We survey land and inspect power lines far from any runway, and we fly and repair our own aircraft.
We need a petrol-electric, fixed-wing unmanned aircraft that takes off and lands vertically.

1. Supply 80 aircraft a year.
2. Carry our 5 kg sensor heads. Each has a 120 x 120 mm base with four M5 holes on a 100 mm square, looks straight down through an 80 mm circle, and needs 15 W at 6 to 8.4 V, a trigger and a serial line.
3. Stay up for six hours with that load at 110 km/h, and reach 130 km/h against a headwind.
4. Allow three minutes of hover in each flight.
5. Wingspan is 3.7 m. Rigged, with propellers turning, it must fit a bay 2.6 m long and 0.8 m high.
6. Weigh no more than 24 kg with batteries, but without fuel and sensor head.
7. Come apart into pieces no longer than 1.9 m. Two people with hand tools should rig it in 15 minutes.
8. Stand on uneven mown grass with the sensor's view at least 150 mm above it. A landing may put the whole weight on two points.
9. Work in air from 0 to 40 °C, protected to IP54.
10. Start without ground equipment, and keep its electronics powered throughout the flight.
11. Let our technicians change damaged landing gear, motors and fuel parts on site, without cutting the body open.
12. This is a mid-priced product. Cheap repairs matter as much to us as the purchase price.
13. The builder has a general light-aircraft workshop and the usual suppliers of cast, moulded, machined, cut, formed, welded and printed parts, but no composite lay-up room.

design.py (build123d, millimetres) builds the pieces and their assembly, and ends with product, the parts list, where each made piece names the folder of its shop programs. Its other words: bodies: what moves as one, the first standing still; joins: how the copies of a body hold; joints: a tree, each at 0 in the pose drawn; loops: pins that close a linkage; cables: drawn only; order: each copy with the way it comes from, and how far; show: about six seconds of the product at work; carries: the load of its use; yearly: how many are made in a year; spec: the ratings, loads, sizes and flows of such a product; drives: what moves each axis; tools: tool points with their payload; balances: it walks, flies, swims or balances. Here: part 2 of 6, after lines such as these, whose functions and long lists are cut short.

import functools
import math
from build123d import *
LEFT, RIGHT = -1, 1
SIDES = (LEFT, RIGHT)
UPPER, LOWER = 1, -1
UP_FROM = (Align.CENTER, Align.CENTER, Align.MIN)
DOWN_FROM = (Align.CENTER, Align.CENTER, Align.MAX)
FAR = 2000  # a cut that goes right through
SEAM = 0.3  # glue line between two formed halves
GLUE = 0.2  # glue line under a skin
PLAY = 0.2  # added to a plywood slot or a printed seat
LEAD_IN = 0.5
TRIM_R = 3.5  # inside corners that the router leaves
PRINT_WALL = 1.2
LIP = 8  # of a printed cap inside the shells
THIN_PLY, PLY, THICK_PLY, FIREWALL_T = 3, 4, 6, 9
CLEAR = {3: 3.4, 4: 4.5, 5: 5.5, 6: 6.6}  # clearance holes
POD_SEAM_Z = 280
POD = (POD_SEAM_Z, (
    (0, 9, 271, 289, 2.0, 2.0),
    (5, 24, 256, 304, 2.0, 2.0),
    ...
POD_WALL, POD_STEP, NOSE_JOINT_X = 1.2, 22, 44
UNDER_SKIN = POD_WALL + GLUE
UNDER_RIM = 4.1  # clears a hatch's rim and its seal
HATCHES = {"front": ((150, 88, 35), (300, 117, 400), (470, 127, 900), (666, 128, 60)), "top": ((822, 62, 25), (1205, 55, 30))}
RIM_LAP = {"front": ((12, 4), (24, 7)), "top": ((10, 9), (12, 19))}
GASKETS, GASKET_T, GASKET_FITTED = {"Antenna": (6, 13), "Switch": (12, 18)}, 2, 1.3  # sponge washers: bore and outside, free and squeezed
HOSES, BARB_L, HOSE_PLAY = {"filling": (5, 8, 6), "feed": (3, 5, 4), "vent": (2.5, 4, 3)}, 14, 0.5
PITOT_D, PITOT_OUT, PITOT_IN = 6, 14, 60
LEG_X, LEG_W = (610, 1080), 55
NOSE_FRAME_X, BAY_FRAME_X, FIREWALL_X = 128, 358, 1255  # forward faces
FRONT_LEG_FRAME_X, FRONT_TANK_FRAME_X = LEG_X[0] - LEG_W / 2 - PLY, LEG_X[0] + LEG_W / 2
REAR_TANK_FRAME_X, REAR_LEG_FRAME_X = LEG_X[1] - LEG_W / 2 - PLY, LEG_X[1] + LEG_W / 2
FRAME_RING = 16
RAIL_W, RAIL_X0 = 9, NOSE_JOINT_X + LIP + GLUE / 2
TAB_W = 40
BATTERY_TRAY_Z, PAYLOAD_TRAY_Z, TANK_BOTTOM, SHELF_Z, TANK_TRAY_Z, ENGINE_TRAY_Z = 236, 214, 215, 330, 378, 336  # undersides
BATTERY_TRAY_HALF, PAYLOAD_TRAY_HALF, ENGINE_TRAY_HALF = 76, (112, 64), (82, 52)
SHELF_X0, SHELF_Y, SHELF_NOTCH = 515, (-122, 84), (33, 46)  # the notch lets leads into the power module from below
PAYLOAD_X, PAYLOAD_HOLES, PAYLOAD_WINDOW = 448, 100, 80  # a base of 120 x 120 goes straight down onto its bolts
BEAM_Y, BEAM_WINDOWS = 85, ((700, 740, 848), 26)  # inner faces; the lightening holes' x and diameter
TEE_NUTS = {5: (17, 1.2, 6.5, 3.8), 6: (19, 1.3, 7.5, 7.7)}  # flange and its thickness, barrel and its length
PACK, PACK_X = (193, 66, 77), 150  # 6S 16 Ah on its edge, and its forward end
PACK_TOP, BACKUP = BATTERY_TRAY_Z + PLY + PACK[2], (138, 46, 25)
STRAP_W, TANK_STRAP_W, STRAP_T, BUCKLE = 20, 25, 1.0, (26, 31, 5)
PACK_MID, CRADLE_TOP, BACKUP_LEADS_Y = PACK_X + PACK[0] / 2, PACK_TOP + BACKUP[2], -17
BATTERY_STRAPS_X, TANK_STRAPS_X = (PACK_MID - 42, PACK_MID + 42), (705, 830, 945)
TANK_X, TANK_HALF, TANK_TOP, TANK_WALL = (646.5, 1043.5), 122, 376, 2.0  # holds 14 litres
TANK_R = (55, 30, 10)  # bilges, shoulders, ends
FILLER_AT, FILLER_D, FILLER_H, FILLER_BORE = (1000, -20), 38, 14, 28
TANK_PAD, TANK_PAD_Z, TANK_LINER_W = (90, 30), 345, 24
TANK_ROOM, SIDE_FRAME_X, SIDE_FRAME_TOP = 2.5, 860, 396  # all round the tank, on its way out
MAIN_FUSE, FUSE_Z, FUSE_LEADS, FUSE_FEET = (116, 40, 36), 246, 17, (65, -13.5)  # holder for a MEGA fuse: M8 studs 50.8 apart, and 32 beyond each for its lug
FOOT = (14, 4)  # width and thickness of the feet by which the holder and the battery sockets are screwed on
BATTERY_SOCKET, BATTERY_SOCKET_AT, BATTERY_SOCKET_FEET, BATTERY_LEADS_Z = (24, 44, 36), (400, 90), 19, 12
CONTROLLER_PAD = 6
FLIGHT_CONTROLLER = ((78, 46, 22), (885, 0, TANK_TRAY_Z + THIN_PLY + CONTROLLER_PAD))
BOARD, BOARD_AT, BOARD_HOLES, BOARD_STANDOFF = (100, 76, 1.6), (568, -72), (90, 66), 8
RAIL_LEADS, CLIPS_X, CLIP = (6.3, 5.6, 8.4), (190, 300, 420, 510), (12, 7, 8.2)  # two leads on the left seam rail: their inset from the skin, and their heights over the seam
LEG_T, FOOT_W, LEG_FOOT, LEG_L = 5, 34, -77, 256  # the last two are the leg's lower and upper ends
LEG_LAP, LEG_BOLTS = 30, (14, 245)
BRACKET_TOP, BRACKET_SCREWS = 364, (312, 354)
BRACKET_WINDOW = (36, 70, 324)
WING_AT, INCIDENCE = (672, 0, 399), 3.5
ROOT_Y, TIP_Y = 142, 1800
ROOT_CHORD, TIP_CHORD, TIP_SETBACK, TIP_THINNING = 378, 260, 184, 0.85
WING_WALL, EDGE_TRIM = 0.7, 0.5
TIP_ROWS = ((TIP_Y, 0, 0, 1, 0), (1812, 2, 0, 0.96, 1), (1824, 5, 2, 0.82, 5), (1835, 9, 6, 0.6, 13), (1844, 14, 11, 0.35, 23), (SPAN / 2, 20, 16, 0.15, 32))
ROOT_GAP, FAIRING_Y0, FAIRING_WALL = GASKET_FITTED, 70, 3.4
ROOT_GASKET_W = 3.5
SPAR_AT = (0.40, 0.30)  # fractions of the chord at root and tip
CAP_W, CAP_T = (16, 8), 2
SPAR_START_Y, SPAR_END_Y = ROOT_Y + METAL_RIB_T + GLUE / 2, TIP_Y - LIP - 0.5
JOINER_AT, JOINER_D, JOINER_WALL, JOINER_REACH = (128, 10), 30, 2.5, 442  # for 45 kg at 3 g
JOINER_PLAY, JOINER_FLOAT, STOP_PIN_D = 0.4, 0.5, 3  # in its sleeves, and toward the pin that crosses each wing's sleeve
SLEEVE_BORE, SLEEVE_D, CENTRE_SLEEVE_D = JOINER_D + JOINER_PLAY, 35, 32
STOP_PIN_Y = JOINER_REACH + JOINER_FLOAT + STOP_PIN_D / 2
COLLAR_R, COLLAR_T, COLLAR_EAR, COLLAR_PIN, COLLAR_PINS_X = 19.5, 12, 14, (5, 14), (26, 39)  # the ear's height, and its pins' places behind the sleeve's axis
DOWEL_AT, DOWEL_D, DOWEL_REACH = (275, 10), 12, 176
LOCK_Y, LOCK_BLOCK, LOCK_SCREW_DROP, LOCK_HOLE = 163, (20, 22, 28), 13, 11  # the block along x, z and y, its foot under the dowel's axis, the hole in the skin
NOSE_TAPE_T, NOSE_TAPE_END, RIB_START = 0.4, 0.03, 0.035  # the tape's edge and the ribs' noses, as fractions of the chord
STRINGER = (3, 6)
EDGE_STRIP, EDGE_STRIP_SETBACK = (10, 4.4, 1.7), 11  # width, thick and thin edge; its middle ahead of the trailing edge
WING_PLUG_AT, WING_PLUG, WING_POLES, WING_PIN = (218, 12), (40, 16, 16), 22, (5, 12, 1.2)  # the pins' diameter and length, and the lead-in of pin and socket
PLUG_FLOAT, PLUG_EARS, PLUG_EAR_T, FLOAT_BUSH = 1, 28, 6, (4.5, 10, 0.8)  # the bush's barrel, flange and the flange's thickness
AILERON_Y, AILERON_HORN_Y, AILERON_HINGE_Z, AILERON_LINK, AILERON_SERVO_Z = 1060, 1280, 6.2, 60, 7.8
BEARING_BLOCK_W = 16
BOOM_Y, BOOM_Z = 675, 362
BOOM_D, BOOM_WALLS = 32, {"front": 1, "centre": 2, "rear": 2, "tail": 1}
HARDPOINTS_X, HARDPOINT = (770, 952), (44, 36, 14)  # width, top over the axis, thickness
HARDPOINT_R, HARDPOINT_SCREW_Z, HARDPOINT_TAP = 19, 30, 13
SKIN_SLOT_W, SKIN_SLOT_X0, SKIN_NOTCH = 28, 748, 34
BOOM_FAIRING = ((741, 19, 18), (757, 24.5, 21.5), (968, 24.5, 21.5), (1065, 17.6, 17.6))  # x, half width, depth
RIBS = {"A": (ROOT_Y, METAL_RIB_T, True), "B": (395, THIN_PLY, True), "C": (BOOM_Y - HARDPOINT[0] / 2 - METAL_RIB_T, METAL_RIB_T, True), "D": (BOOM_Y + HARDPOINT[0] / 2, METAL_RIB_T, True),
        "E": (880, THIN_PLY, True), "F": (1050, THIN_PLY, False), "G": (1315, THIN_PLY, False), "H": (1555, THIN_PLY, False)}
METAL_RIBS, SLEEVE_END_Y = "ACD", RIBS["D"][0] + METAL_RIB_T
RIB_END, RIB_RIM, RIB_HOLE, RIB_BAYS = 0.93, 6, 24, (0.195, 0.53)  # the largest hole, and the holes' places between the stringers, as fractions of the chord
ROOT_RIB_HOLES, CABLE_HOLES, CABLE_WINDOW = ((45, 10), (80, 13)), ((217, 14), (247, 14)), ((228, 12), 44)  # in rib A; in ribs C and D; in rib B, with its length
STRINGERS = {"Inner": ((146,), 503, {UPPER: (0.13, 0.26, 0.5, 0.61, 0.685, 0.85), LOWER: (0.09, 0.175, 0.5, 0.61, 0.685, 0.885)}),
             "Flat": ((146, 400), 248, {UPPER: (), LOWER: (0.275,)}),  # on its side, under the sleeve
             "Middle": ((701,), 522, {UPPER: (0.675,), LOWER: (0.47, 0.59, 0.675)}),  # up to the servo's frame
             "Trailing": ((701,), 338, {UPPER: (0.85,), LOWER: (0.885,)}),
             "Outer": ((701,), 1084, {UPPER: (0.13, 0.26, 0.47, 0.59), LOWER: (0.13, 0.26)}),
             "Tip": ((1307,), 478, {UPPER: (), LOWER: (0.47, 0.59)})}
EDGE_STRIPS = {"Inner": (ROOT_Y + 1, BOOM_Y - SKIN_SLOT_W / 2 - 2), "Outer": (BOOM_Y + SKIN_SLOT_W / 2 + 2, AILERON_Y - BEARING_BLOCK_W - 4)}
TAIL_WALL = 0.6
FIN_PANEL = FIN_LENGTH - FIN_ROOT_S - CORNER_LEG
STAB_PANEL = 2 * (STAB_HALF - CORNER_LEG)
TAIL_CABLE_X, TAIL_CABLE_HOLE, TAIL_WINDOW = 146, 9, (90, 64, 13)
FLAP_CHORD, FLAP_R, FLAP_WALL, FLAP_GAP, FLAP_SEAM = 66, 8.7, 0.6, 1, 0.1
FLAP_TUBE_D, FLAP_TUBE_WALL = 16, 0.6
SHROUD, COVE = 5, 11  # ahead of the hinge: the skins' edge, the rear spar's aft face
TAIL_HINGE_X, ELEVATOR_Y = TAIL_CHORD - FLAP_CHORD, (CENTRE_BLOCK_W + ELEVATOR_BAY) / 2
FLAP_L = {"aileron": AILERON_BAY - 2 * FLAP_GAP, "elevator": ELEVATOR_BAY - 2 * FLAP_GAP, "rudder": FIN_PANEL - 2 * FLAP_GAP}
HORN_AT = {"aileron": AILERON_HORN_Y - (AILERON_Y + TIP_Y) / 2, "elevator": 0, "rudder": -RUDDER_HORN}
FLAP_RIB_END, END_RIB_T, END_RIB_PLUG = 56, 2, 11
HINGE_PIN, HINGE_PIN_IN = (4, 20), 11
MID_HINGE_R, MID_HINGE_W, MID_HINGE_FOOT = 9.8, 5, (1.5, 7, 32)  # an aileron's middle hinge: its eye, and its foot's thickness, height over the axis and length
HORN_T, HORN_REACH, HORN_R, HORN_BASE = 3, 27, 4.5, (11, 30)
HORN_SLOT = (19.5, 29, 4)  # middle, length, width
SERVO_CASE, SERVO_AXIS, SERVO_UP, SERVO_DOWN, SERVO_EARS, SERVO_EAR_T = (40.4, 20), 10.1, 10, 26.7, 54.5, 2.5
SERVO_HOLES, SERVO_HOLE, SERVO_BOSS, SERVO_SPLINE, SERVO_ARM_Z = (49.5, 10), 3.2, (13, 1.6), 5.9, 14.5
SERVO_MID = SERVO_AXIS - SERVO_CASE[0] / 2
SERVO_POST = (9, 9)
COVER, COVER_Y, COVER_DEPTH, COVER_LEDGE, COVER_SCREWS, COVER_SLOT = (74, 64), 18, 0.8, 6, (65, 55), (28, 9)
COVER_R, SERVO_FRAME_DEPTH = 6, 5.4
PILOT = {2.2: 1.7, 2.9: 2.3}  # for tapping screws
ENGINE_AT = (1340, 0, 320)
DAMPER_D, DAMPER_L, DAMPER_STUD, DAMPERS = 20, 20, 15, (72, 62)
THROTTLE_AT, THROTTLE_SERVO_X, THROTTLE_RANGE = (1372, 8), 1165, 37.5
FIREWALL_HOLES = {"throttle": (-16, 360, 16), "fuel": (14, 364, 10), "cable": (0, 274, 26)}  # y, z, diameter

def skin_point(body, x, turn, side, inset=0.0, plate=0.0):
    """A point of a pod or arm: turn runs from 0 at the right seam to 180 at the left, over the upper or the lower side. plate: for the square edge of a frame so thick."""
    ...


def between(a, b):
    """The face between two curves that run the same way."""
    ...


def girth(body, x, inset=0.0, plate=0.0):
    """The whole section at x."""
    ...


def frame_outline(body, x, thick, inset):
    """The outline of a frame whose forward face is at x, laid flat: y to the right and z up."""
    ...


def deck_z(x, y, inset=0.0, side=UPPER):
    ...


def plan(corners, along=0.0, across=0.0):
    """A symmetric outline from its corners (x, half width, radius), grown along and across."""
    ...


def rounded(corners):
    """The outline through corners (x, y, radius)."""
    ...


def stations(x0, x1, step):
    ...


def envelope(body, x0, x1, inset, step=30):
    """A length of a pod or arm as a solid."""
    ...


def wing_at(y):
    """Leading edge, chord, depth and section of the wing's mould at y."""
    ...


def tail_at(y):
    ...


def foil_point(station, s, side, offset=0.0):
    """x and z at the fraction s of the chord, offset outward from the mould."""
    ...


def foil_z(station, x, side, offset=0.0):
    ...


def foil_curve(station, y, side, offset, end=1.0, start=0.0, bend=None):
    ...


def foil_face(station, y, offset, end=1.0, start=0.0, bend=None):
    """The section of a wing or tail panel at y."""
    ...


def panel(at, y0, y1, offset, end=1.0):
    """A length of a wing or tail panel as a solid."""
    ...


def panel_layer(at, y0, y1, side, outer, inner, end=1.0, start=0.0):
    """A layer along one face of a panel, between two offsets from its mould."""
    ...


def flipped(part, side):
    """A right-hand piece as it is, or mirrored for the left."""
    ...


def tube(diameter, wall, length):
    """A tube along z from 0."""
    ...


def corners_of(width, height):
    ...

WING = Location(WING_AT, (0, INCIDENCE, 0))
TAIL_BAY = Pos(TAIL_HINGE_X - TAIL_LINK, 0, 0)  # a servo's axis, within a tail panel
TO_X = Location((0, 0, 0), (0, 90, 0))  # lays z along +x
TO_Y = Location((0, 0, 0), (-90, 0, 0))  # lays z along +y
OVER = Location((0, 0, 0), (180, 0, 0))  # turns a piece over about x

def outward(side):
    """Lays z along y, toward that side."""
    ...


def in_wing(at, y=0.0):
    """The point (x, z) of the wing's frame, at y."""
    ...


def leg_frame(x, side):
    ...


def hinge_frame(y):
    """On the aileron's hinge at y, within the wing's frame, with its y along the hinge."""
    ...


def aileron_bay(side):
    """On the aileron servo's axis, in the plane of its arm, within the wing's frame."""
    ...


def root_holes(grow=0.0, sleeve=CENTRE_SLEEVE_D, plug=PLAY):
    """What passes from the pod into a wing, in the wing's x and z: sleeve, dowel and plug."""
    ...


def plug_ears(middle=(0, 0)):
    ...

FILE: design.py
def end_cap(body, tip_x, joint_x, wall):
    """The hollow nose of a pod or arm, with a lip that the two shells are bonded on."""
    def closing(x0, inset):
        return [girth(body, x0 + (joint_x - x0) * (k / 8) ** 1.6, inset) for k in range(9)]

    lip, room = wall + GLUE, wall + GLUE + PRINT_WALL
    with BuildPart() as cap:
        loft(closing(tip_x, 0))
        add(envelope(body, joint_x - 2, joint_x + LIP, lip))
        loft([girth(body, x, room) for x in stations(tip_x + 0.4 * (joint_x - tip_x), joint_x + LIP + 1, 5)], mode=Mode.SUBTRACT)
    return cap.part


def make_nose_cone():
    with BuildPart() as pads:  # inside the lip, where the seam rails butt on
        add(envelope(POD, NOSE_JOINT_X, NOSE_JOINT_X + LIP, UNDER_SKIN + PRINT_WALL / 2))
        with Locations((NOSE_JOINT_X, 0, POD_SEAM_Z)):
            Box(FAR, FAR, THICK_PLY + 2, mode=Mode.INTERSECT)
            Box(FAR, 2 * (skin_point(POD, RAIL_X0, 0, UPPER).Y - UNDER_SKIN - RAIL_W), FAR, mode=Mode.SUBTRACT)
    with BuildPart() as cone:
        add(end_cap(POD, 0, NOSE_JOINT_X, POD_WALL))
        add(pads.solids())
        with Locations(Pos(0, 0, POD_SEAM_Z) * TO_X):
            Cylinder((PITOT_D + PLAY) / 2, 2 * NOSE_JOINT_X, mode=Mode.SUBTRACT)
    return cone.part


@functools.cache
def right_root_fairing():
    def root(y):
        return wing_at(ROOT_Y)

    face_y = ROOT_Y - ROOT_GAP
    with BuildPart() as room:
        add(panel(root, FAIRING_Y0 - 1, face_y - FAIRING_WALL, WING_WALL - FAIRING_WALL, RIB_END - 0.05))
        for hole in root_holes(1.5 * FAIRING_WALL).faces():
            with Locations((hole.center().X, 0, 0)):
                Box(hole.bounding_box().size.X, FAR, FAR, mode=Mode.SUBTRACT)  # leaves a web round each
    with BuildPart() as fairing:
        add(panel(root, FAIRING_Y0, face_y, WING_WALL))
        add(room.part, mode=Mode.SUBTRACT)
        extrude(Plane.XZ * root_holes(), amount=FAR, both=True, mode=Mode.SUBTRACT)
        extrude(Plane.XZ.offset(-face_y) * holes(FLOAT_BUSH[1] + 3 * PLUG_FLOAT, plug_ears(WING_PLUG_AT)), amount=FAIRING_WALL / 2, mode=Mode.SUBTRACT)  # for the heads of the plug's screws
        add(WING.inverse() * envelope(POD, WING_AT[0] - 30, WING_AT[0] + ROOT_CHORD + 30, -GLUE), mode=Mode.SUBTRACT)
    return fairing.part


def make_root_fairing(side):
    return flipped(right_root_fairing(), side)


def leg_screws():
    """y and z of the screws that hold a pair of leg brackets between two frames."""
    seats = [leg_frame(0, side) * Pos(0, along, LEG_T) for side in SIDES for along in BRACKET_SCREWS]
    return [(seat.position.Y, seat.position.Z) for seat in seats]


def frame_blank(x, hatch=None):
    """A pod frame's outline, with its notches for the seam rails, and kept clear of a hatch's rim."""
    rail_y = skin_point(POD, x + PLY / 2, 0, UPPER, UNDER_SKIN + RAIL_W + PLAY, PLY).Y
    with BuildSketch() as relief:
        if hatch:
            with Locations((0, POD_SEAM_Z + 60)):
                Rectangle(2 * (max(half for _, half, _ in HATCHES[hatch]) + RIM_LAP[hatch][0][1] + 1), FAR, align=(Align.CENTER, Align.MIN))
            add(frame_outline(POD, x, PLY, UNDER_RIM), mode=Mode.SUBTRACT)
    with BuildSketch() as blank:
        add(frame_outline(POD, x, PLY, UNDER_SKIN))
        if hatch:
            add(relief.sketch, mode=Mode.SUBTRACT)
        with Locations(*[(side * (rail_y + RAIL_W), POD_SEAM_Z) for side in SIDES]):
            Rectangle(2 * RAIL_W, THICK_PLY + PLAY, mode=Mode.SUBTRACT)
    return blank.sketch


def tab_slot(z, thick):
    """The slot for the tab of a tray whose underside is at z."""
    with BuildSketch() as slot:
        with Locations((0, z + thick / 2)):
            Rectangle(TAB_W + PLAY, thick + PLAY)
    return slot.sketch


def window(half, bottom, top, radius=10, y=0):
    with BuildSketch() as opening:
        with Locations((y, (bottom + top) / 2)):
            Rectangle(2 * half, top - bottom)
        if radius:
            fillet(opening.vertices(), radius)
    return opening.sketch


def plate(thick, outline, *cutouts):
    """A flat piece: its outline less the cut-outs."""
    with BuildPart() as piece:
        with BuildSketch():
            add(outline)
            for cutout in cutouts:
                add(cutout, mode=Mode.SUBTRACT)
        extrude(amount=thick)
    return piece.part


def holes(diameter, places):
    with BuildSketch() as circles:
        with Locations(*places):
            Circle(diameter / 2)
    return circles.sketch


def lead_notch(x):
    """In a frame's left edge, over the seam rail."""
    inset, _, upper = RAIL_LEADS
    return window(RAIL_W, POD_SEAM_Z, POD_SEAM_Z + upper + 2.5, 0, skin_point(POD, x + PLY / 2, 180, UPPER, inset + 2.2).Y - RAIL_W)


def fuse_feet():
    return [(way * FUSE_FEET[0], FUSE_FEET[1]) for way in (-1, 1)]


def fuse_screws():
    """y and z on the front leg frame."""
    return [(y, FUSE_Z + z) for y, z in fuse_feet()]


def make_nose_frame():
    return plate(PLY, frame_blank(NOSE_FRAME_X), lead_notch(NOSE_FRAME_X), tab_slot(BATTERY_TRAY_Z, PLY), window(62, 254, 308, 18), window(34, 346, 372))


def make_bay_frame():
    return plate(PLY, frame_blank(BAY_FRAME_X), lead_notch(BAY_FRAME_X), tab_slot(BATTERY_TRAY_Z, PLY), tab_slot(PAYLOAD_TRAY_Z, PLY), window(106, BATTERY_TRAY_Z + 12, FAR, 30), window(FAR, 318, FAR))


def make_front_leg_frame():
    return plate(PLY, frame_blank(FRONT_LEG_FRAME_X), tab_slot(PAYLOAD_TRAY_Z, PLY), window(FAR, SHELF_Z, FAR), window(48, 250, SHELF_Z - FRAME_RING, 18),
                 *[window(19, 288, SHELF_Z - 12, y=side * 100) for side in SIDES], holes(CLEAR[4], leg_screws()), holes(TEE_NUTS[5][2], fuse_screws()))


def beam_notches():
    with BuildSketch() as notches:
        with Locations(*[(side * (BEAM_Y + THICK_PLY / 2), TANK_TRAY_Z + THIN_PLY) for side in SIDES]):
            Rectangle(THICK_PLY + PLAY, FAR, align=(Align.CENTER, Align.MIN))
    return notches.sketch


def make_front_tank_frame():
    return plate(PLY, frame_blank(FRONT_TANK_FRAME_X, hatch="front"), tab_slot(SHELF_Z, THIN_PLY), beam_notches(),
                 window(48, 234, 314, 18), window(76, 368, 424, 14), *[window(18, 298, 356, y=side * 100) for side in SIDES], holes(CLEAR[4], leg_screws()))


def make_rear_tank_frame():
    keel_notch = window(TAB_W / 4, 0, TANK_BOTTOM, 0)  # lets the leg's bay drain forward
    return plate(PLY, frame_blank(REAR_TANK_FRAME_X, hatch="top"), keel_notch, beam_notches(), window(48, 238, 314, 18), window(70, 368, 406, 14),
                 *[window(17, 298, 356, y=side * 96) for side in SIDES], holes(CLEAR[4], leg_screws()))


def make_rear_leg_frame():
    return plate(PLY, frame_blank(REAR_LEG_FRAME_X), tab_slot(ENGINE_TRAY_Z, PLY), window(FAR, ENGINE_TRAY_Z + 11, FAR), window(48, 238, 322, 18),
                 *[window(17, 296, 332, y=side * 88) for side in SIDES], holes(CLEAR[4], leg_screws()))


def damper_holes():
    return [(y, ENGINE_AT[2] + z) for y, z in corners_of(*DAMPERS)]


def make_firewall():
    """Its edge is bevelled to lie on the tapering shells."""
    with BuildPart() as firewall:
        loft([Plane.YZ.offset(FIREWALL_X).to_local_coords(girth(POD, FIREWALL_X + z, POD_WALL + GLUE / 2)) for z in (0, FIREWALL_T)], ruled=True)
        for cut in (holes(TEE_NUTS[6][2], damper_holes()), *[holes(d, [(y, z)]) for y, z, d in FIREWALL_HOLES.values()]):
            extrude(cut, amount=FIREWALL_T, mode=Mode.SUBTRACT)
    return firewall.part


def make_seam_rail():
    """The strip that both shells are bonded to along their seam"""
    edges = [Edge.make_spline([(x, skin_point(POD, x, 0, UPPER, inset).Y) for x in stations(RAIL_X0, FIREWALL_X, POD_STEP)]) for inset in (UNDER_SKIN + 0.1, UNDER_SKIN + RAIL_W)]
    with BuildPart() as rail:
        extrude(between(*edges), amount=THICK_PLY, dir=(0, 0, 1))
    return rail.part


def tray_outline(x0, x1, half, tabs=(True, True), rear_half=None):
    """A tray between two frames, with a tab through each."""
    with BuildSketch() as outline:
        Polygon((x0, -half), (x1, -(rear_half or half)), (x1, rear_half or half), (x0, half), align=None)
        with Locations(*[(x, 0) for x, tab in zip((x0, x1), tabs) if tab] or [((x0 + x1) / 2, 0)]):
            Rectangle(2 * PLY, TAB_W)
    return outline.sketch


def slots(length, width, places, turn=0):
    with BuildSketch() as outline:
        with Locations(*places):
            SlotOverall(length, width, turn)
    return outline.sketch


def make_battery_tray():
    strap_slots = slots(STRAP_W + 6, PLY, [(x, side * (PACK[1] + 1)) for x in BATTERY_STRAPS_X for side in SIDES])
    end_slots = slots(STRAP_W + 6, PLY, [(PACK_MID + way * (PACK[0] / 2 + 1), 0) for way in (-1, 1)], 90)
    return plate(PLY, tray_outline(NOSE_FRAME_X + PLY, BAY_FRAME_X, BATTERY_TRAY_HALF), strap_slots, end_slots, slots(170, 32, [(PACK_MID, side * PACK[1] / 2) for side in SIDES]))


def payload_bolts():
    return [(PAYLOAD_X + x, y) for x, y in corners_of(PAYLOAD_HOLES, PAYLOAD_HOLES)]


def socket_feet():
    return [(way * BATTERY_SOCKET_FEET, 0) for way in (-1, 1)]


def battery_screws():
    x, y = BATTERY_SOCKET_AT
    return [(x + u, side * y) for side in SIDES for u, _ in socket_feet()]


def make_payload_tray():
    """Wide at its forward end, for the battery sockets."""
    x0, x1, (wide, narrow) = BAY_FRAME_X + PLY, FRONT_LEG_FRAME_X, PAYLOAD_TRAY_HALF
    ears_end = BATTERY_SOCKET_AT[0] + BATTERY_SOCKET_FEET + FOOT[0]
    with BuildSketch() as outline:
        add(tray_outline(x0, x1, narrow))
        add(plan([(x0, wide - PLY, 0), (ears_end, wide, 10), (PAYLOAD_X + PAYLOAD_HOLES / 2, narrow, 0)]))
    return plate(PLY, outline.sketch, holes(PAYLOAD_WINDOW, [(PAYLOAD_X, 0)]), holes(TEE_NUTS[5][2], payload_bolts() + battery_screws()), slots(96, 44, [(SHELF_X0 + 25, 0)], 90))


def board_holes():
    return [(BOARD_AT[0] + x, BOARD_AT[1] + y) for x, y in corners_of(*BOARD_HOLES)]


def make_power_shelf():
    (left, right), (length, width) = SHELF_Y, SHELF_NOTCH
    return plate(THIN_PLY, tray_outline(SHELF_X0, FRONT_TANK_FRAME_X, -left, (False, True)), window(FAR, right, FAR, 0), window(length, -width / 2, width / 2, 4, SHELF_X0),
                 holes(CLEAR[3], board_holes()), slots(56, 36, [BOARD_AT]))


def make_tank_tray():
    """The tank hangs under it. Its stopper comes up through the aft window with its barbs."""
    outline = tray_outline(FRONT_TANK_FRAME_X + PLY + GLUE / 2, REAR_TANK_FRAME_X - GLUE / 2, BEAM_Y + THICK_PLY, (False, False))
    (x, y), r = FILLER_AT, FILLER_D / 2 + 2 * TANK_ROOM
    return plate(THIN_PLY, outline, window(r + BARB_L, y - r, y + r, 8, x), window(80, -65, 65, 25, TANK_X[0] + 94))


def servo_holes():
    return [(SERVO_MID + x, y) for x, y in corners_of(*SERVO_HOLES)]


def make_engine_tray():
    x, y = THROTTLE_SERVO_X, THROTTLE_AT[1]
    with BuildSketch() as servo_window:
        with Locations((x + SERVO_MID, y)):
            Rectangle(SERVO_CASE[0] + 0.5, SERVO_CASE[1] + 0.5)
    outline = tray_outline(REAR_LEG_FRAME_X + PLY, FIREWALL_X, ENGINE_TRAY_HALF[0], (True, False), ENGINE_TRAY_HALF[1])
    return plate(PLY, outline, servo_window.sketch, holes(CLEAR[3], [(x + u, y + v) for u, v in servo_holes()]), slots(44, 30, [(1222, 0)]))


def make_wing_beam():
    """One of the two beams over the tank that take the wing's sleeve and dowel"""
    x0, x1, y, bottom = FRONT_TANK_FRAME_X, REAR_TANK_FRAME_X + PLY, BEAM_Y + THICK_PLY, TANK_TRAY_Z + THIN_PLY
    rim_end = HATCHES["front"][-1][0] + RIM_LAP["front"][0][0] + 2
    top = [(x, deck_z(x, y, UNDER_SKIN)) for x in stations(rim_end, x1, POD_STEP)]
    under_rim = deck_z(x0, y, UNDER_RIM)
    with BuildSketch() as outline:
        with BuildLine():
            Spline(*top)
            Polyline(top[-1], (x1, bottom), (x0, bottom), (x0, under_rim), (rim_end, under_rim), top[0])
        make_face()
    strap_notches = [window(TANK_STRAP_W / 2 + 1, 0, bottom + 1.5 * STRAP_T, 0, x) for x in TANK_STRAPS_X]
    lightening_holes = holes(BEAM_WINDOWS[1], [(x, (bottom + deck_z(x, y, UNDER_SKIN)) / 2) for x in BEAM_WINDOWS[0]])
    return plate(THICK_PLY, outline.sketch, Location((WING_AT[0], WING_AT[2]), (0, 0, -INCIDENCE)) * root_holes(), lightening_holes, *strap_notches)


def tank_section(inset=0.0):
    bottom, top, half = TANK_BOTTOM + inset, TANK_TOP - inset, TANK_HALF - inset
    bilge, shoulder = TANK_R[0] - inset, TANK_R[1] - inset
    return rounded([(-half, bottom, bilge), (half, bottom, bilge), (half, top, shoulder), (-half, top, shoulder)])


def tank_body(inset):
    with BuildPart() as body:
        extrude(Plane.YZ.offset(TANK_X[0] + inset) * tank_section(inset), amount=TANK_X[1] - TANK_X[0] - 2 * inset)
        fillet([edge for face in body.faces().filter_by(Axis.X) for edge in face.edges()], TANK_R[2] - inset)
        with Locations((*FILLER_AT, TANK_TOP - inset - 1)):
            Cone(FILLER_D / 2 + 1 - inset, FILLER_D / 2 - inset, FILLER_H + 1, align=UP_FROM)
    return body.part


def make_fuel_tank():
    with BuildPart() as tank:
        add(tank_body(0))
        add(tank_body(TANK_WALL), mode=Mode.SUBTRACT)
        with Locations((*FILLER_AT, TANK_TOP)):
            Cylinder(FILLER_BORE / 2, 2 * FILLER_H, align=UP_FROM, mode=Mode.SUBTRACT)
    return tank.part


def make_side_frame():
    """Beside the tank: ties the edge of the belly's opening and the seam rail to a wing beam"""
    beam_face, shoulder = BEAM_Y + THICK_PLY + GLUE / 4, TANK_TOP - TANK_R[1]
    return plate(THIN_PLY, frame_blank(SIDE_FRAME_X), window(FAR, 0, FAR, 0, beam_face - FAR), window(TANK_HALF + TANK_ROOM, 0, shoulder, 0), tank_section(-TANK_ROOM),
                 window(FAR, SIDE_FRAME_TOP, FAR, 0))


def make_tank_liner():
    """Felt between the tank's top and its tray, under each beam"""
    return plate(TANK_TRAY_Z - TANK_TOP, window((TANK_X[1] - TANK_X[0]) / 2 - TANK_R[2], -TANK_LINER_W / 2, TANK_LINER_W / 2, 5))


def make_tank_pad():
    return plate(TANK_X[0] - FRONT_TANK_FRAME_X - PLY, window(TANK_PAD[0] / 2, -TANK_PAD[1] / 2, TANK_PAD[1] / 2, 5))


def make_battery_cradle():
    """Lies on the lift batteries, round the backup pack, with a way out for its leads"""
    return plate(BACKUP[2], window(PACK[0] / 2, -PACK[1], PACK[1], 5), window(BACKUP[0] / 2, -BACKUP[1] / 2, BACKUP[1] / 2, 0),
                 window(PACK[0] / 4, BACKUP_LEADS_Y - 5, BACKUP_LEADS_Y + 5, 1, PACK[0] / 2))


def make_controller_pad():
    length, width, _ = FLIGHT_CONTROLLER[0]
    return plate(CONTROLLER_PAD, window(length / 2, -width / 2, width / 2, 5), slots(length - 24, width - 24, [(0, 0)]))


def make_joiner():
    with BuildPart() as joiner:
        Cylinder(JOINER_D / 2, 2 * JOINER_REACH, align=UP_FROM)
        chamfer(joiner.edges().filter_by(GeomType.CIRCLE), 2 * LEAD_IN)
        Cylinder(JOINER_D / 2 - JOINER_WALL, 2 * JOINER_REACH, align=UP_FROM, mode=Mode.SUBTRACT)
    return joiner.part


def make_centre_sleeve():
    return tube(CENTRE_SLEEVE_D, (CENTRE_SLEEVE_D - SLEEVE_BORE) / 2, 2 * (ROOT_Y - 2))


def dowel_holes():
    """Seats of the tapped cross holes that the wings' locking screws go into from below."""
    return [Pos(0, DOWEL_D / 2, DOWEL_REACH + side * LOCK_Y) * TO_Y for side in SIDES]


def make_wing_dowel():
    with BuildPart() as dowel:
        Cylinder(DOWEL_D / 2, 2 * DOWEL_REACH, align=UP_FROM)
        chamfer(dowel.edges().filter_by(GeomType.CIRCLE), 2 * LEAD_IN)
        with Locations(*dowel_holes()):
            Cylinder(5 / 2, DOWEL_D, align=DOWN_FROM, mode=Mode.SUBTRACT)  # M5
    return dowel.part


def make_root_gasket():
    """Closed-cell NBR sponge, stuck on a root fairing. It is drawn free, so that it reaches into the wing that squeezes it"""
    root, edge = wing_at(ROOT_Y), WING_WALL - GLUE
    return plate(GASKET_T, flat_foil(root, edge, RIB_END), flat_foil(root, edge - ROOT_GASKET_W, RIB_END - 0.03, 0.01))


# ======================================================================== Legs

def leg_bolts():
    return [(side * LEG_BOLTS[0], LEG_BOLTS[1]) for side in SIDES]


def make_leg():
    lap = LEG_L - LEG_LAP
    outline = rounded([(-FOOT_W / 2, LEG_FOOT, 8), (FOOT_W / 2, LEG_FOOT, 8), (LEG_W / 2, lap, 0), (LEG_W / 2, LEG_L - PLAY, 2), (-LEG_W / 2, LEG_L - PLAY, 2), (-LEG_W / 2, lap, 0)])
    return plate(LEG_T, outline, holes(CLEAR[5], leg_bolts()))


def bracket_window():
    width, length, middle = BRACKET_WINDOW
    return window(width / 2, middle - length / 2, middle + length / 2, 7)


def make_leg_bracket():
    with BuildPart() as bracket:
        with Locations((0, LEG_L - LEG_LAP, 0)):
            Box(LEG_W, BRACKET_TOP - LEG_L + LEG_LAP, 2 * LEG_T, align=(Align.CENTER, Align.MIN, Align.MIN))
        with Locations((0, LEG_L, LEG_T)):
            Box(FAR, FAR, FAR, align=(Align.CENTER, Align.MAX, Align.MIN), mode=Mode.SUBTRACT)  # the leg's seat
        extrude(bracket_window(), amount=2 * LEG_T, mode=Mode.SUBTRACT)
        extrude(holes(CLEAR[5], leg_bolts()), amount=2 * LEG_T, mode=Mode.SUBTRACT)
        with Locations(*[Pos(0, y, LEG_T) * TO_X for y in BRACKET_SCREWS]):
            Cylinder(4 / 2, LEG_W, mode=Mode.SUBTRACT)  # M4, from both edges into the window
    return bracket.part


# ======================================================================== Wing

def trailing_x(y):
    lead, chord, _, _ = wing_at(y)
    return lead + chord


def wing_x(x, z=BOOM_Z + BOOM_D / 2):
    """Where a station of the aircraft lies in the wing's frame."""
    return (WING.inverse() * Pos(x, 0, z)).position.X


def wing_skin_outline(face):
    """The right skin in plan; ahead of the leading edge and past both ends it keeps clear."""
    def edge(y, radius=0):
        return trailing_x(y) - EDGE_TRIM, y, radius

    def at_hinge(y, x, radius=0):
        point = (hinge_frame(y) * Pos(x, 0, 0)).position
        return point.X, point.Y, radius

    half = SKIN_SLOT_W / 2
    if face == UPPER:
        boom = [(trailing_x(BOOM_Y) - SKIN_NOTCH, half, 10)]
    else:
        boom, wide, long = [], HARDPOINT[0] / 2 + PLAY, HARDPOINT[2] / 2 + TRIM_R + 1
        for x in map(wing_x, HARDPOINTS_X[::-1]):
            boom += [(x + long, half, 0), (x + long, wide, TRIM_R), (x - long, wide, TRIM_R), (x - long, half, 0)]
        boom.append((wing_x(SKIN_SLOT_X0), half, TRIM_R))
    notch = [(x, BOOM_Y - y, r) for x, y, r in boom] + [(x, BOOM_Y + y, r) for x, y, r in boom[::-1]]
    aileron = [at_hinge(AILERON_Y, FLAP_CHORD - EDGE_TRIM), at_hinge(AILERON_Y, -SHROUD, TRIM_R), at_hinge(TIP_Y + 10, -SHROUD)]
    return rounded([(-20, ROOT_Y - 10, 0), edge(ROOT_Y - 10), edge(BOOM_Y - half), *notch, edge(BOOM_Y + half), *aileron, (-20, TIP_Y + 10, 0)])


def cover_outline(bay, hand, grow=0.0):
    """A servo cover in plan. bay: on the servo's axis, in the plane of its arm; hand: the way along y that the case lies."""
    with BuildSketch() as outline:
        with Locations(Pos(0, 0, -bay.position.Z) * bay * Pos(SERVO_MID, hand * COVER_Y)):
            RectangleRounded(COVER[0] + 2 * grow, COVER[1] + 2 * grow, COVER_R + abs(grow))
    return outline.face()


def lock_hole():
    """In the lower skin, for the head of the wing's locking screw"""
    return holes(LOCK_HOLE, [(DOWEL_AT[0], LOCK_Y)]).face()

@functools.cache
def right_wing_skin(face):
    with BuildPart() as skin:
        loft([between(*(foil_curve(wing_at(y), y, face, offset) for offset in (WING_WALL, 0))) for y in stations(ROOT_Y, TIP_Y - GLUE, 400)])
        extrude(wing_skin_outline(face), amount=FAR, both=True, mode=Mode.INTERSECT)
        if face == LOWER:
            extrude([cover_outline(aileron_bay(RIGHT), -1, SEAM), lock_hole()], amount=FAR, both=True, mode=Mode.SUBTRACT)
    return skin.part


def make_wing_skin(side, face):
    return flipped(right_wing_skin(face), side)


def along_wing(y, ends):
    return ends[0] + (ends[1] - ends[0]) * (y - ROOT_Y) / (TIP_Y - ROOT_Y)


def spar_x(y):
    return along_wing(y, (SPAR_AT[0] * ROOT_CHORD, TIP_SETBACK + SPAR_AT[1] * TIP_CHORD))


def rear_spar_x(y):
    return trailing_x(y) - FLAP_CHORD - COVE - THIN_PLY / 2


@functools.cache
def cap_line(face):
    """Heights at root and tip of a spar cap's outer face: straight, and just under the skin where it comes closest."""
    def room(y):
        return min(face * foil_z(wing_at(y), spar_x(y) + way * along_wing(y, CAP_W) / 2, face) for way in (-1, 1))

    ends = room(ROOT_Y), room(TIP_Y)
    sink = max(along_wing(y, ends) - room(y) for y in stations(ROOT_Y, TIP_Y, 100)) + GLUE / 2
    return tuple(face * (end - sink) for end in ends)


def under_cap(y, face):
    return along_wing(y, cap_line(face)) - face * (CAP_T + GLUE / 4)


def spar_plane(line_x, side, z=(0, 0)):
    """A frame along a spar: x outboard from the root, z as near to the wing's z as it can be."""
    start, end = Vector(line_x(ROOT_Y), side * ROOT_Y, z[0]), Vector(line_x(TIP_Y), side * TIP_Y, z[1])
    way = (end - start).normalized()
    return Plane(start, way, Vector(0, 0, 1) - way * way.Z).location


def spar_run(line_x, y):
    """How far along a spar the station y lies."""
    return math.hypot(y - ROOT_Y, line_x(y) - line_x(ROOT_Y))


def make_spar_cap():
    start, end = spar_run(spar_x, SPAR_START_Y) + 1, spar_run(spar_x, SPAR_END_Y) - 1
    root, tip = (along_wing(y, CAP_W) / 2 for y in (ROOT_Y, SPAR_END_Y))
    return plate(CAP_T, rounded([(start, -root, 1), (end, -tip, 1), (end, tip, 1), (start, root, 1)]))


def halving_z(y, line_x):
    """The height at which a rib's slot and a spar's slot meet."""
    return sum(foil_z(wing_at(y), line_x(y), face) for face in (UPPER, LOWER)) / 2


def halving_slots(line_x, ribs):
    """Both spars butt on the root rib, and are halved into the others."""
    skew = THIN_PLY * (line_x(TIP_Y) - line_x(ROOT_Y)) / (TIP_Y - ROOT_Y)
    with BuildSketch() as cuts:
        for y, thick, _ in list(ribs)[1:]:
            with Locations((spar_run(line_x, y + thick / 2), halving_z(y, line_x))):
                Rectangle(thick + skew + PLAY, FAR, align=(Align.CENTER, Align.MIN))
    return cuts.sketch


def make_spar_web():
    ends = [(spar_run(spar_x, y) + way * GLUE / 2, y) for y, way in ((SPAR_START_Y, 1), (SPAR_END_Y, -2))]
    outline = rounded([(run, under_cap(y, LOWER), 0) for run, y in ends] + [(run, under_cap(y, UPPER), 0) for run, y in ends[::-1]])
    bays = [(y, (under_cap(y, UPPER) + under_cap(y, LOWER)) / 2, (under_cap(y, UPPER) - under_cap(y, LOWER)) / 2) for y in stations(SLEEVE_END_Y + 50, SPAR_END_Y - 50, 45)]
    windows = [holes(diameter, [(spar_run(spar_x, y), z)]) for y, z, diameter in bays if all(abs(y - rib[0]) > 20 for rib in RIBS.values())]
    fork = window(ends[0][0] + COLLAR_T + PLAY, JOINER_AT[1] - (COLLAR_EAR + PLAY) / 2, JOINER_AT[1] + (COLLAR_EAR + PLAY) / 2, 0)  # over the root collar's ear
    return plate(THIN_PLY, outline, fork, halving_slots(spar_x, RIBS.values()), *windows)


def make_rear_spar():
    def edge(face):
        return Edge.make_spline([(spar_run(rear_spar_x, y), foil_z(wing_at(y), rear_spar_x(y) + THIN_PLY / 2, face, -GLUE / 2)) for y in stations(SPAR_START_Y + GLUE / 4, TIP_Y - 0.5, 200)])

    boom_z = (WING.inverse() * Pos(in_wing((rear_spar_x(BOOM_Y), 0)).X, 0, BOOM_Z)).position.Z
    outline = between(edge(LOWER), edge(UPPER))
    return plate(THIN_PLY, outline if outline.normal_at().Z > 0 else -outline, halving_slots(rear_spar_x, [rib for rib in RIBS.values() if rib[2]]),
                 holes(BOOM_D + 2, [(spar_run(rear_spar_x, BOOM_Y), boom_z)]))


def flat_foil(station, offset, end, start=0.0):
    """A panel's section laid flat, its z as y."""
    face = Plane.XZ.to_local_coords(foil_face(station, 0, offset, end, start))
    return face if face.normal_at().Z > 0 else -face


def mid_foil(station, s):
    """x and z midway between the skins, at the fraction s of the chord."""
    (x, top), (_, bottom) = (foil_point(station, s, face) for face in (UPPER, LOWER))
    return x, (top + bottom) / 2


def lightening(station, s):
    """A round hole in a rib there, which leaves RIB_RIM along both skins."""
    depth = foil_point(station, s, UPPER)[1] - foil_point(station, s, LOWER)[1]
    return holes(min(math.floor(depth) - 2 * RIB_RIM, RIB_HOLE), [mid_foil(station, s)])


def stringer_seat(y, s, face):
    """x and z of the middle of a stringer's glued edge at y, and how far it is turned to lie square to the upper skin."""
    (x0, z0), (x1, z1) = (foil_point(wing_at(y), s + way * 0.001, face) for way in (-1, 1))
    return foil_point(wing_at(y), s, face, -0.75 * GLUE), math.degrees(math.atan2(z1 - z0, x1 - x0)) * (face == UPPER)


def stringer_notches(y, thick):
    with BuildSketch() as notches:
        for starts, length, places in STRINGERS.values():
            for face, s in [(face, s) for face in places for s in places[face] for y0 in starts if y0 < y < y0 + length]:
                ((x0, _), _), ((x1, _), _), (seat, turn) = (stringer_seat(y + thick * k, s, face) for k in (0, 1, 0.5))
                with Locations(Location(seat, turn)):
                    Rectangle(STRINGER[0] + x1 - x0 + 1.5 * PLAY, 2 * STRINGER[1] + 1.5 * PLAY)
    return notches.sketch


def along_skin(start, end, turn):
    """The frame of a strip from one point of the wing to another: z along it, and x aft, turned up by that angle."""
    way, aft = (end - start).normalized(), Vector(math.cos(math.radians(turn)), 0, math.sin(math.radians(turn)))
    return Plane(start, aft - way * aft.dot(way), way).location


def stringer_frame(run, y0, s, face, side):
    y1, flat = y0 + STRINGERS[run][1], run == "Flat"
    ends = [Vector(x, side * y, z) for y in (y0, y1) for (x, z), _ in [stringer_seat(y, s, face)]]
    return along_skin(*ends, stringer_seat((y0 + y1) / 2, s, face)[1]) * Pos(0, side * face * STRINGER[not flat] / 2, 0) * Rot(0, 0, 90 * flat)


def make_stringer(run):
    """Keeps a skin from buckling between the ribs."""
    with BuildPart() as stringer:
        Box(*STRINGER, STRINGERS[run][1], align=UP_FROM)
    return stringer.part


def edge_strip_frame(run, side):
    def middle(y, ahead):
        x = trailing_x(y) - ahead
        return Vector(x, side * y, mid_foil(wing_at(y), 1 - ahead / wing_at(y)[1])[1])

    y = sum(EDGE_STRIPS[run]) / 2
    slope = middle(y, EDGE_STRIP_SETBACK - EDGE_STRIP[0] / 2) - middle(y, EDGE_STRIP_SETBACK + EDGE_STRIP[0] / 2)
    return along_skin(*[middle(y, EDGE_STRIP_SETBACK) for y in EDGE_STRIPS[run]], math.degrees(math.atan2(slope.Z, slope.X)))


def edge_strip_corners():
    width, thick, thin = EDGE_STRIP
    return [(-width / 2, -thick / 2), (width / 2, -thin / 2), (width / 2, thin / 2), (-width / 2, thick / 2)]


def make_edge_strip(run):
    """The wedge that both skins are bonded on at the trailing edge."""
    y0, y1 = EDGE_STRIPS[run]
    with BuildPart() as strip:
        with BuildSketch():
            Polygon(*edge_strip_corners(), align=None)
        extrude(amount=y1 - y0)
    return strip.part


def nose_tape(at, y0, y1):
    """Glass tape, laid wet inside a leading edge across the seam of its two skins."""
    def section(y):
        upper, lower = ([foil_curve(at(y), y, face, offset, NOSE_TAPE_END) for offset in (-GLUE / 2, -GLUE / 2 - NOSE_TAPE_T)] for face in (UPPER, LOWER))
        across = [Edge.make_line(a @ 0, b @ 0) for a, b in zip(upper, lower)] + [Edge.make_line(a @ 1, b @ 1) for a, b in (upper, lower)]
        return Face(Wire(upper + lower + across))

    with BuildPart() as tape:
        loft([section(y0), section(y1)], ruled=True)
    return tape.part


def make_wing_tape(side):
    return flipped(nose_tape(wing_at, SPAR_START_Y + 1, SPAR_END_Y - 1), side)


def hardpoint_screws():
    """x and z, in the wing's frame, of the screws that hold the boom between its two ribs."""
    points = [(WING.inverse() * Pos(x, 0, BOOM_Z + HARDPOINT_SCREW_Z)).position for x in HARDPOINTS_X]
    return [(point.X, point.Z) for point in points]


def collar_pins():
    return [(x, 0) for x in COLLAR_PINS_X]


def make_wing_rib(name):
    y, thick, full = RIBS[name]
    station, middle = wing_at(y + thick), y + thick / 2  # the outer face is the smaller
    lead, chord, _, _ = station
    with BuildSketch() as cuts:
        if name == "A":
            add(root_holes(sleeve=SLEEVE_D, plug=2 * PLUG_FLOAT))
            add(holes(FLOAT_BUSH[0] + 2 * PLUG_FLOAT, plug_ears(WING_PLUG_AT)))
            add(holes(RIB_HOLE, ROOT_RIB_HOLES))
        else:
            for line_x in (spar_x, rear_spar_x) if full else (spar_x,):
                with Locations((line_x(middle), halving_z(y, line_x) + PLAY / 2)):
                    Rectangle(THIN_PLY + abs(line_x(y + thick) - line_x(y)) + PLAY, FAR, align=(Align.CENTER, Align.MAX))
            for face, edge in ((UPPER, Align.MIN), (LOWER, Align.MAX)):
                with Locations((spar_x(middle), under_cap(y + thick, face))):
                    Rectangle(along_wing(y, CAP_W) + spar_x(y + thick) - spar_x(y) + PLAY, FAR, align=(Align.CENTER, edge))
            if y < SLEEVE_END_Y:
                add(holes(SLEEVE_D + PLAY, [JOINER_AT]))
        if name in METAL_RIBS:
            add(Pos(JOINER_AT) * holes(COLLAR_PIN[0] + PLAY / 2, collar_pins()))
        else:
            add(stringer_notches(y, thick))
        if name == "B":
            add(slots(CABLE_WINDOW[1], RIB_HOLE, CABLE_WINDOW[:1]))
        elif name in "CD":
            add(holes(CLEAR[5], hardpoint_screws()))
            add(holes(RIB_HOLE, CABLE_HOLES))
        elif name != "A":
            add([lightening(station, s) for s in RIB_BAYS])
    end = RIB_END if full else (rear_spar_x(y) - THIN_PLY / 2 - GLUE / 2 - lead) / chord
    return plate(thick, flat_foil(station, -GLUE, end, RIB_START * (name != "A")), cuts.sketch)


def stop_pin_seat():
    """On top of a wing's sleeve, in the sleeve's frame."""
    return Pos(0, -SLEEVE_D / 2, STOP_PIN_Y - ROOT_Y) * OVER * TO_Y


def make_wing_sleeve():
    """Takes the joiner, and carries the wing's bending and the boom's twist between the root rib and the boom's ribs"""
    with BuildPart() as sleeve:
        add(tube(SLEEVE_D, (SLEEVE_D - SLEEVE_BORE) / 2, SLEEVE_END_Y - ROOT_Y))
        with Locations(stop_pin_seat()):
            Cylinder((STOP_PIN_D + PLAY / 2) / 2, SLEEVE_D, align=DOWN_FROM, mode=Mode.SUBTRACT)
    return sleeve.part


def collar_blank():
    with BuildSketch() as outline:
        Circle(COLLAR_R)
        with Locations((COLLAR_PINS_X[-1] / 2, 0)):
            SlotCenterToCenter(COLLAR_PINS_X[-1], COLLAR_EAR)
        fillet(outline.vertices().filter_by(lambda v: abs(abs(v.Y) - COLLAR_EAR / 2) < 0.01 and v.X < COLLAR_R), TRIM_R)
    return plate(COLLAR_T, outline.sketch, holes(SLEEVE_D + PLAY / 2, [(0, 0)]))


def make_sleeve_collar():
    """Bonded round the sleeve, and pinned and bonded to a metal rib"""
    with BuildPart() as collar:
        add(collar_blank())
        extrude(holes(COLLAR_PIN[0] + PLAY / 2, collar_pins()), amount=COLLAR_T, mode=Mode.SUBTRACT)
    return collar.part


def lock_seat():
    """Under a lock block, where its screw's head bears; in the block's frame."""
    return Pos(0, LOCK_SCREW_DROP, LOCK_Y - SPAR_START_Y) * TO_Y


def make_lock_block():
    """Bonded behind the root rib. The dowel goes through it along z, and a screw from under the wing goes through both; y points down"""
    width, height, length = LOCK_BLOCK
    with BuildPart() as block:
        with Locations((0, LOCK_SCREW_DROP - height / 2, 0)):
            Box(width, height, length, align=UP_FROM)
        Cylinder((DOWEL_D + PLAY) / 2, length, align=UP_FROM, mode=Mode.SUBTRACT)
        with Locations(lock_seat()):
            Cylinder(CLEAR[5] / 2, height, align=DOWN_FROM, mode=Mode.SUBTRACT)
    return block.part


def hinge_pin_hole():
    """The bearing of a hinge pin, along z both ways from the end of a control surface's bay."""
    with BuildPart() as hole:
        Cylinder((HINGE_PIN[0] + PLAY) / 2, 2 * (HINGE_PIN[1] - HINGE_PIN_IN))
    return hole.part


@functools.cache
def right_wing_tip():
    def section(row, offset, end=1.0):
        y, nose, tail, thickness, rise = row
        lead, chord, depth, foil = wing_at(TIP_Y)
        return foil_face((lead + nose, chord - nose - tail, depth * thickness, foil), y, offset, end, bend=lambda s: rise * (0.55 + 0.45 * s))

    lip_end = (rear_spar_x(TIP_Y) - THIN_PLY - TIP_SETBACK) / TIP_CHORD
    inboard = hinge_frame(TIP_Y).y_axis.direction * -LIP
    room = -GLUE - PRINT_WALL
    with BuildPart() as tip:
        loft([section(row, WING_WALL) for row in TIP_ROWS])
        add(Solid.extrude(section(TIP_ROWS[0], -GLUE, lip_end), inboard))
        mouth = section(TIP_ROWS[0], room, lip_end - 0.01)
        add(Solid.extrude(mouth, inboard * 1.1), mode=Mode.SUBTRACT)
        loft([mouth, *[section((y, nose + 3, tail + 8, thickness - 0.12, rise), 0, 0.8) for y, nose, tail, thickness, rise in TIP_ROWS[1:5]]], ruled=True, mode=Mode.SUBTRACT)
        add(hinge_frame(TIP_Y) * TO_Y * hinge_pin_hole(), mode=Mode.SUBTRACT)
    return tip.part


def make_wing_tip(side):
    return flipped(right_wing_tip(), side)


@functools.cache
def right_bearing_block():
    """Closes the wing inboard of the aileron and bears its inner pin"""
    with BuildPart() as block:
        add(panel(wing_at, AILERON_Y - 2 * BEARING_BLOCK_W, AILERON_Y + BEARING_BLOCK_W, -GLUE, RIB_END + 0.02))
        with Locations(hinge_frame(AILERON_Y) * Pos(GLUE - COVE, 0, 0)):
            Box(FAR, BEARING_BLOCK_W, FAR, align=(Align.MIN, Align.MAX, Align.CENTER), mode=Mode.INTERSECT)
        add(hinge_frame(AILERON_Y) * TO_Y * hinge_pin_hole(), mode=Mode.SUBTRACT)
    return block.part


def make_bearing_block(side):
    return flipped(right_bearing_block(), side)


@functools.cache
def right_boom_fairing():
    def trough(x, half, depth, inset):
        r, keel, top = half - inset, BOOM_Z - depth + inset, WING_AT[2] + 6 + inset
        bilge = Edge.make_three_point_arc((x, BOOM_Y - r, keel + r), (x, BOOM_Y, keel), (x, BOOM_Y + r, keel + r))
        return between(bilge, Edge.make_line((x, BOOM_Y - r, top), (x, BOOM_Y + r, top)))

    def over_skin(y):
        under = foil_curve(wing_at(y), y, LOWER, WING_WALL + GLUE, start=0.002)
        return between(under, under.moved(Pos(0, 0, 4 * BOOM_D)))

    with BuildPart() as wing:
        loft([over_skin(BOOM_Y + way * BOOM_D) for way in (-1, 1)], ruled=True)
    with BuildPart() as fairing:
        loft([trough(*row, 0) for row in BOOM_FAIRING], ruled=True)
        loft([trough(*row, PRINT_WALL) for row in BOOM_FAIRING], ruled=True, mode=Mode.SUBTRACT)
        add(WING * wing.part, mode=Mode.SUBTRACT)
    return fairing.part


def make_boom_fairing(side):
    return flipped(right_boom_fairing(), side)


# ======================================================================== Control surfaces and servo bays

def flap_section(inset, end=FLAP_CHORD):
    """The section of every control surface, laid flat, inset from its outside."""
    edge = FLAP_WALL + FLAP_SEAM / 2
    slope = math.asin(FLAP_R / math.hypot(FLAP_CHORD, edge)) - math.atan(edge / FLAP_CHORD)
    r = FLAP_R - inset
    x, z = r * math.sin(slope), r * math.cos(slope)
    tail = z - (end - x) * math.tan(slope)
    with BuildSketch() as section:
        with BuildLine():
            ThreePointArc((x, z), (-r, 0), (x, -z))
            Polyline((x, -z), (end, -tail), (end, tail), (x, z))
        make_face()
    return section.sketch


def horn_slot(kind, side):
    """In the skin on the linkage's side, which is placed turned over."""
    middle, length, width = HORN_SLOT
    return slots(length, width, [(middle, -side * HORN_AT[kind])])


def make_flap_skin(kind, side=None):
    with BuildPart() as skin:
        with BuildSketch(Plane.XZ):
            add(flap_section(0))
            add(flap_section(FLAP_WALL), mode=Mode.SUBTRACT)
            with Locations((0, FLAP_SEAM / 2)):
                Rectangle(FAR, FAR, align=(Align.CENTER, Align.MAX), mode=Mode.SUBTRACT)
        extrude(amount=FLAP_L[kind] / 2, both=True)
        if side:
            extrude(horn_slot(kind, side), amount=FLAP_R, mode=Mode.SUBTRACT)
        if kind == "aileron":
            extrude(mid_hinge_notch(), amount=FLAP_R, mode=Mode.SUBTRACT)
    return skin.part


def mid_hinge_notch():
    """In the nose of an aileron's skins."""
    return window(MID_HINGE_R + FLAP_GAP, -MID_HINGE_W / 2 - FLAP_GAP, MID_HINGE_W / 2 + FLAP_GAP, 0)


def make_mid_hinge():
    """Bears the middle of an aileron's tube; its foot is bonded to the rear spar, and leaves the lower skin room to go on."""
    thick, high, length = MID_HINGE_FOOT
    with BuildPart() as lug:
        with BuildSketch(Plane.XZ):
            Circle(MID_HINGE_R)
            Rectangle(COVE - GLUE / 2, 2 * high, align=(Align.MAX, Align.CENTER))
            Circle((FLAP_TUBE_D + 1.5 * PLAY) / 2, mode=Mode.SUBTRACT)
        extrude(amount=MID_HINGE_W / 2, both=True)
        with Locations((GLUE / 2 - COVE, 0, 0)):
            Box(thick, length, high, align=(Align.MIN, Align.CENTER, Align.MIN))
    return lug.part


def make_flap_tube(kind):
    return tube(FLAP_TUBE_D, FLAP_TUBE_WALL, FLAP_L[kind] - 2 * END_RIB_T)


def flap_rib_outline():
    """The wedge behind the tube."""
    with BuildSketch() as outline:
        add(flap_section(FLAP_WALL + GLUE / 2, FLAP_RIB_END))
        Circle((FLAP_TUBE_D + PLAY) / 2, mode=Mode.SUBTRACT)
        with Locations((FLAP_TUBE_D * 0.35, 0)):
            Rectangle(FAR, FAR, align=(Align.MAX, Align.CENTER), mode=Mode.SUBTRACT)
    return outline.sketch


def make_flap_rib():
    return plate(THIN_PLY, flap_rib_outline())


def make_horn():
    """A rib with a blade that is raked forward, so that its eye lies square under the hinge."""
    front, back = HORN_BASE
    with BuildSketch() as outline:
        add(flap_rib_outline())
        with BuildLine():
            eye = CenterArc((0, -HORN_REACH), HORN_R, 145, 165)
            Polyline(eye @ 1, (back + 2, -3), (front + 2, -3), eye @ 0)
        make_face()
    return plate(HORN_T, outline.sketch, holes(3, [(0, -HORN_REACH)]))  # M3


def make_flap_end():
    """The end rib: z outward from the end of the skins. Its plug is bonded in the tube, and its boss takes the end thrust."""
    with BuildPart() as rib:
        extrude(flap_section(FLAP_WALL + GLUE / 2, FLAP_RIB_END), amount=END_RIB_T, dir=(0, 0, -1))
        Cylinder(FLAP_TUBE_D / 2 - FLAP_TUBE_WALL - GLUE / 2, END_RIB_T + END_RIB_PLUG, align=DOWN_FROM)
        chamfer(rib.faces().sort_by(Axis.Z)[0].edges(), LEAD_IN)
        Cylinder(HINGE_PIN[0], FLAP_GAP - 1.5 * PLAY, align=UP_FROM)
        Cylinder((HINGE_PIN[0] + PLAY / 2) / 2, 2 * HINGE_PIN_IN, mode=Mode.SUBTRACT)
    return rib.part


def servo_frame_in(bay, hand):
    """The servo's own frame in its bay: it lies on its side, with the output toward the arm's plane."""
    return bay * Pos(0, hand * SERVO_ARM_Z, 0) * outward(-hand)


def cover_screws(at, wall, bay, hand):
    """Seats of a cover's four screws, on flats just under its outside, with z outward."""
    seats = []
    for x, y in corners_of(*COVER_SCREWS):
        point = (bay * Pos(SERVO_MID + x, hand * COVER_Y + y, 0)).position
        seats.append(Pos(point.X, point.Y, foil_z(at(point.Y), point.X, LOWER, wall - 0.25)) * OVER)
    return seats


def bay_layer(at, bay, outer, inner):
    y = bay.position.Y
    return panel_layer(at, y - COVER[0], y + COVER[0], LOWER, outer, inner, 0.8, 0.1)


@functools.cache
def servo_cover(at, wall, hand):
    bay = aileron_bay(RIGHT) if at is wing_at else TAIL_BAY
    servo = servo_frame_in(bay, hand)
    with BuildPart() as posts:
        with Locations(*[servo * Pos(SERVO_MID + way * (SERVO_CASE[0] + SERVO_POST[0] + 2 * PLAY) / 2, -hand * 4, 0) for way in (-1, 1)]):
            Box(SERVO_POST[0], SERVO_CASE[1] + 6, SERVO_POST[1], align=DOWN_FROM)
        add(panel(at, bay.position.Y - COVER[0], bay.position.Y + COVER[0], -COVER_DEPTH / 2, 0.8), mode=Mode.INTERSECT)
        with Locations(*[servo * Pos(x, y, 0) for x, y in servo_holes()]):
            Cylinder(PILOT[2.9] / 2, SERVO_POST[1], align=DOWN_FROM, mode=Mode.SUBTRACT)
    with BuildPart() as cover:
        add(bay_layer(at, bay, wall, -COVER_DEPTH))
        extrude(cover_outline(bay, hand), amount=FAR, both=True, mode=Mode.INTERSECT)
        extrude(bay * slots(*COVER_SLOT, [(0, 0)]), amount=FAR, both=True, mode=Mode.SUBTRACT)
        with Locations(*cover_screws(at, wall, bay, hand)):
            Cylinder(2.5 / 2, 8, mode=Mode.SUBTRACT)
            Cylinder(5 / 2, 2, align=UP_FROM, mode=Mode.SUBTRACT)
        add(posts.part)
    return cover.part


@functools.cache
def servo_frame(at, wall, hand):
    """The ledge that is bonded under a skin's window"""
    bay = aileron_bay(RIGHT) if at is wing_at else TAIL_BAY
    with BuildPart() as recess:
        add(bay_layer(at, bay, 1, -COVER_DEPTH - 0.03))
        extrude(cover_outline(bay, hand, SEAM), amount=FAR, both=True, mode=Mode.INTERSECT)
    with BuildPart() as frame:
        add(bay_layer(at, bay, -GLUE / 2, -SERVO_FRAME_DEPTH))
        extrude(cover_outline(bay, hand, COVER_LEDGE - 1), amount=FAR, both=True, mode=Mode.INTERSECT)
        extrude(cover_outline(bay, hand, -COVER_LEDGE), amount=FAR, both=True, mode=Mode.SUBTRACT)
        add(recess.part, mode=Mode.SUBTRACT)
        with Locations(*cover_screws(at, wall, bay, hand)):
            Cylinder(PILOT[2.2] / 2, 4 * SERVO_FRAME_DEPTH, mode=Mode.SUBTRACT)
    return frame.part


def make_wing_servo_cover(side):
    return flipped(servo_cover(wing_at, WING_WALL, -1), side)


def make_wing_servo_frame(side):
    return flipped(servo_frame(wing_at, WING_WALL, -1), side)


def make_tail_servo_cover(hand):
    return flipped(servo_cover(tail_at, TAIL_WALL, 1), hand)


def make_tail_servo_frame():
    return servo_frame(tail_at, TAIL_WALL, 1)


# ======================================================================== Tail

def tail_fraction(x):
    lead, chord, _, _ = tail_at(0)
    return (x - lead) / chord


def tail_windows(kind, side):
    """The servo windows in the skin on the linkage's side, which is placed turned over."""
    if kind == "fin":
        return [cover_outline(Pos(0, -side * HORN_AT["rudder"], 0) * TAIL_BAY, side, SEAM)]
    return [cover_outline(Pos(0, way * ELEVATOR_Y, 0) * TAIL_BAY, way, SEAM) for way in SIDES]


def make_tail_skin(kind, side=None):
    length = FIN_PANEL if kind == "fin" else STAB_PANEL
    with BuildPart() as skin:
        add(panel_layer(tail_at, GLUE - length / 2, length / 2 - GLUE, UPPER, TAIL_WALL, 0, tail_fraction(TAIL_HINGE_X - SHROUD)))
        if side:
            extrude(tail_windows(kind, side), amount=FAR, both=True, mode=Mode.SUBTRACT)
    return skin.part


def tail_rib_holes():
    with BuildSketch() as cuts:
        add(holes(TAIL_CABLE_HOLE, [(TAIL_CABLE_X, 0)]))
        add(slots(*TAIL_WINDOW[1:], [(TAIL_WINDOW[0], 0)]))
    return cuts.sketch
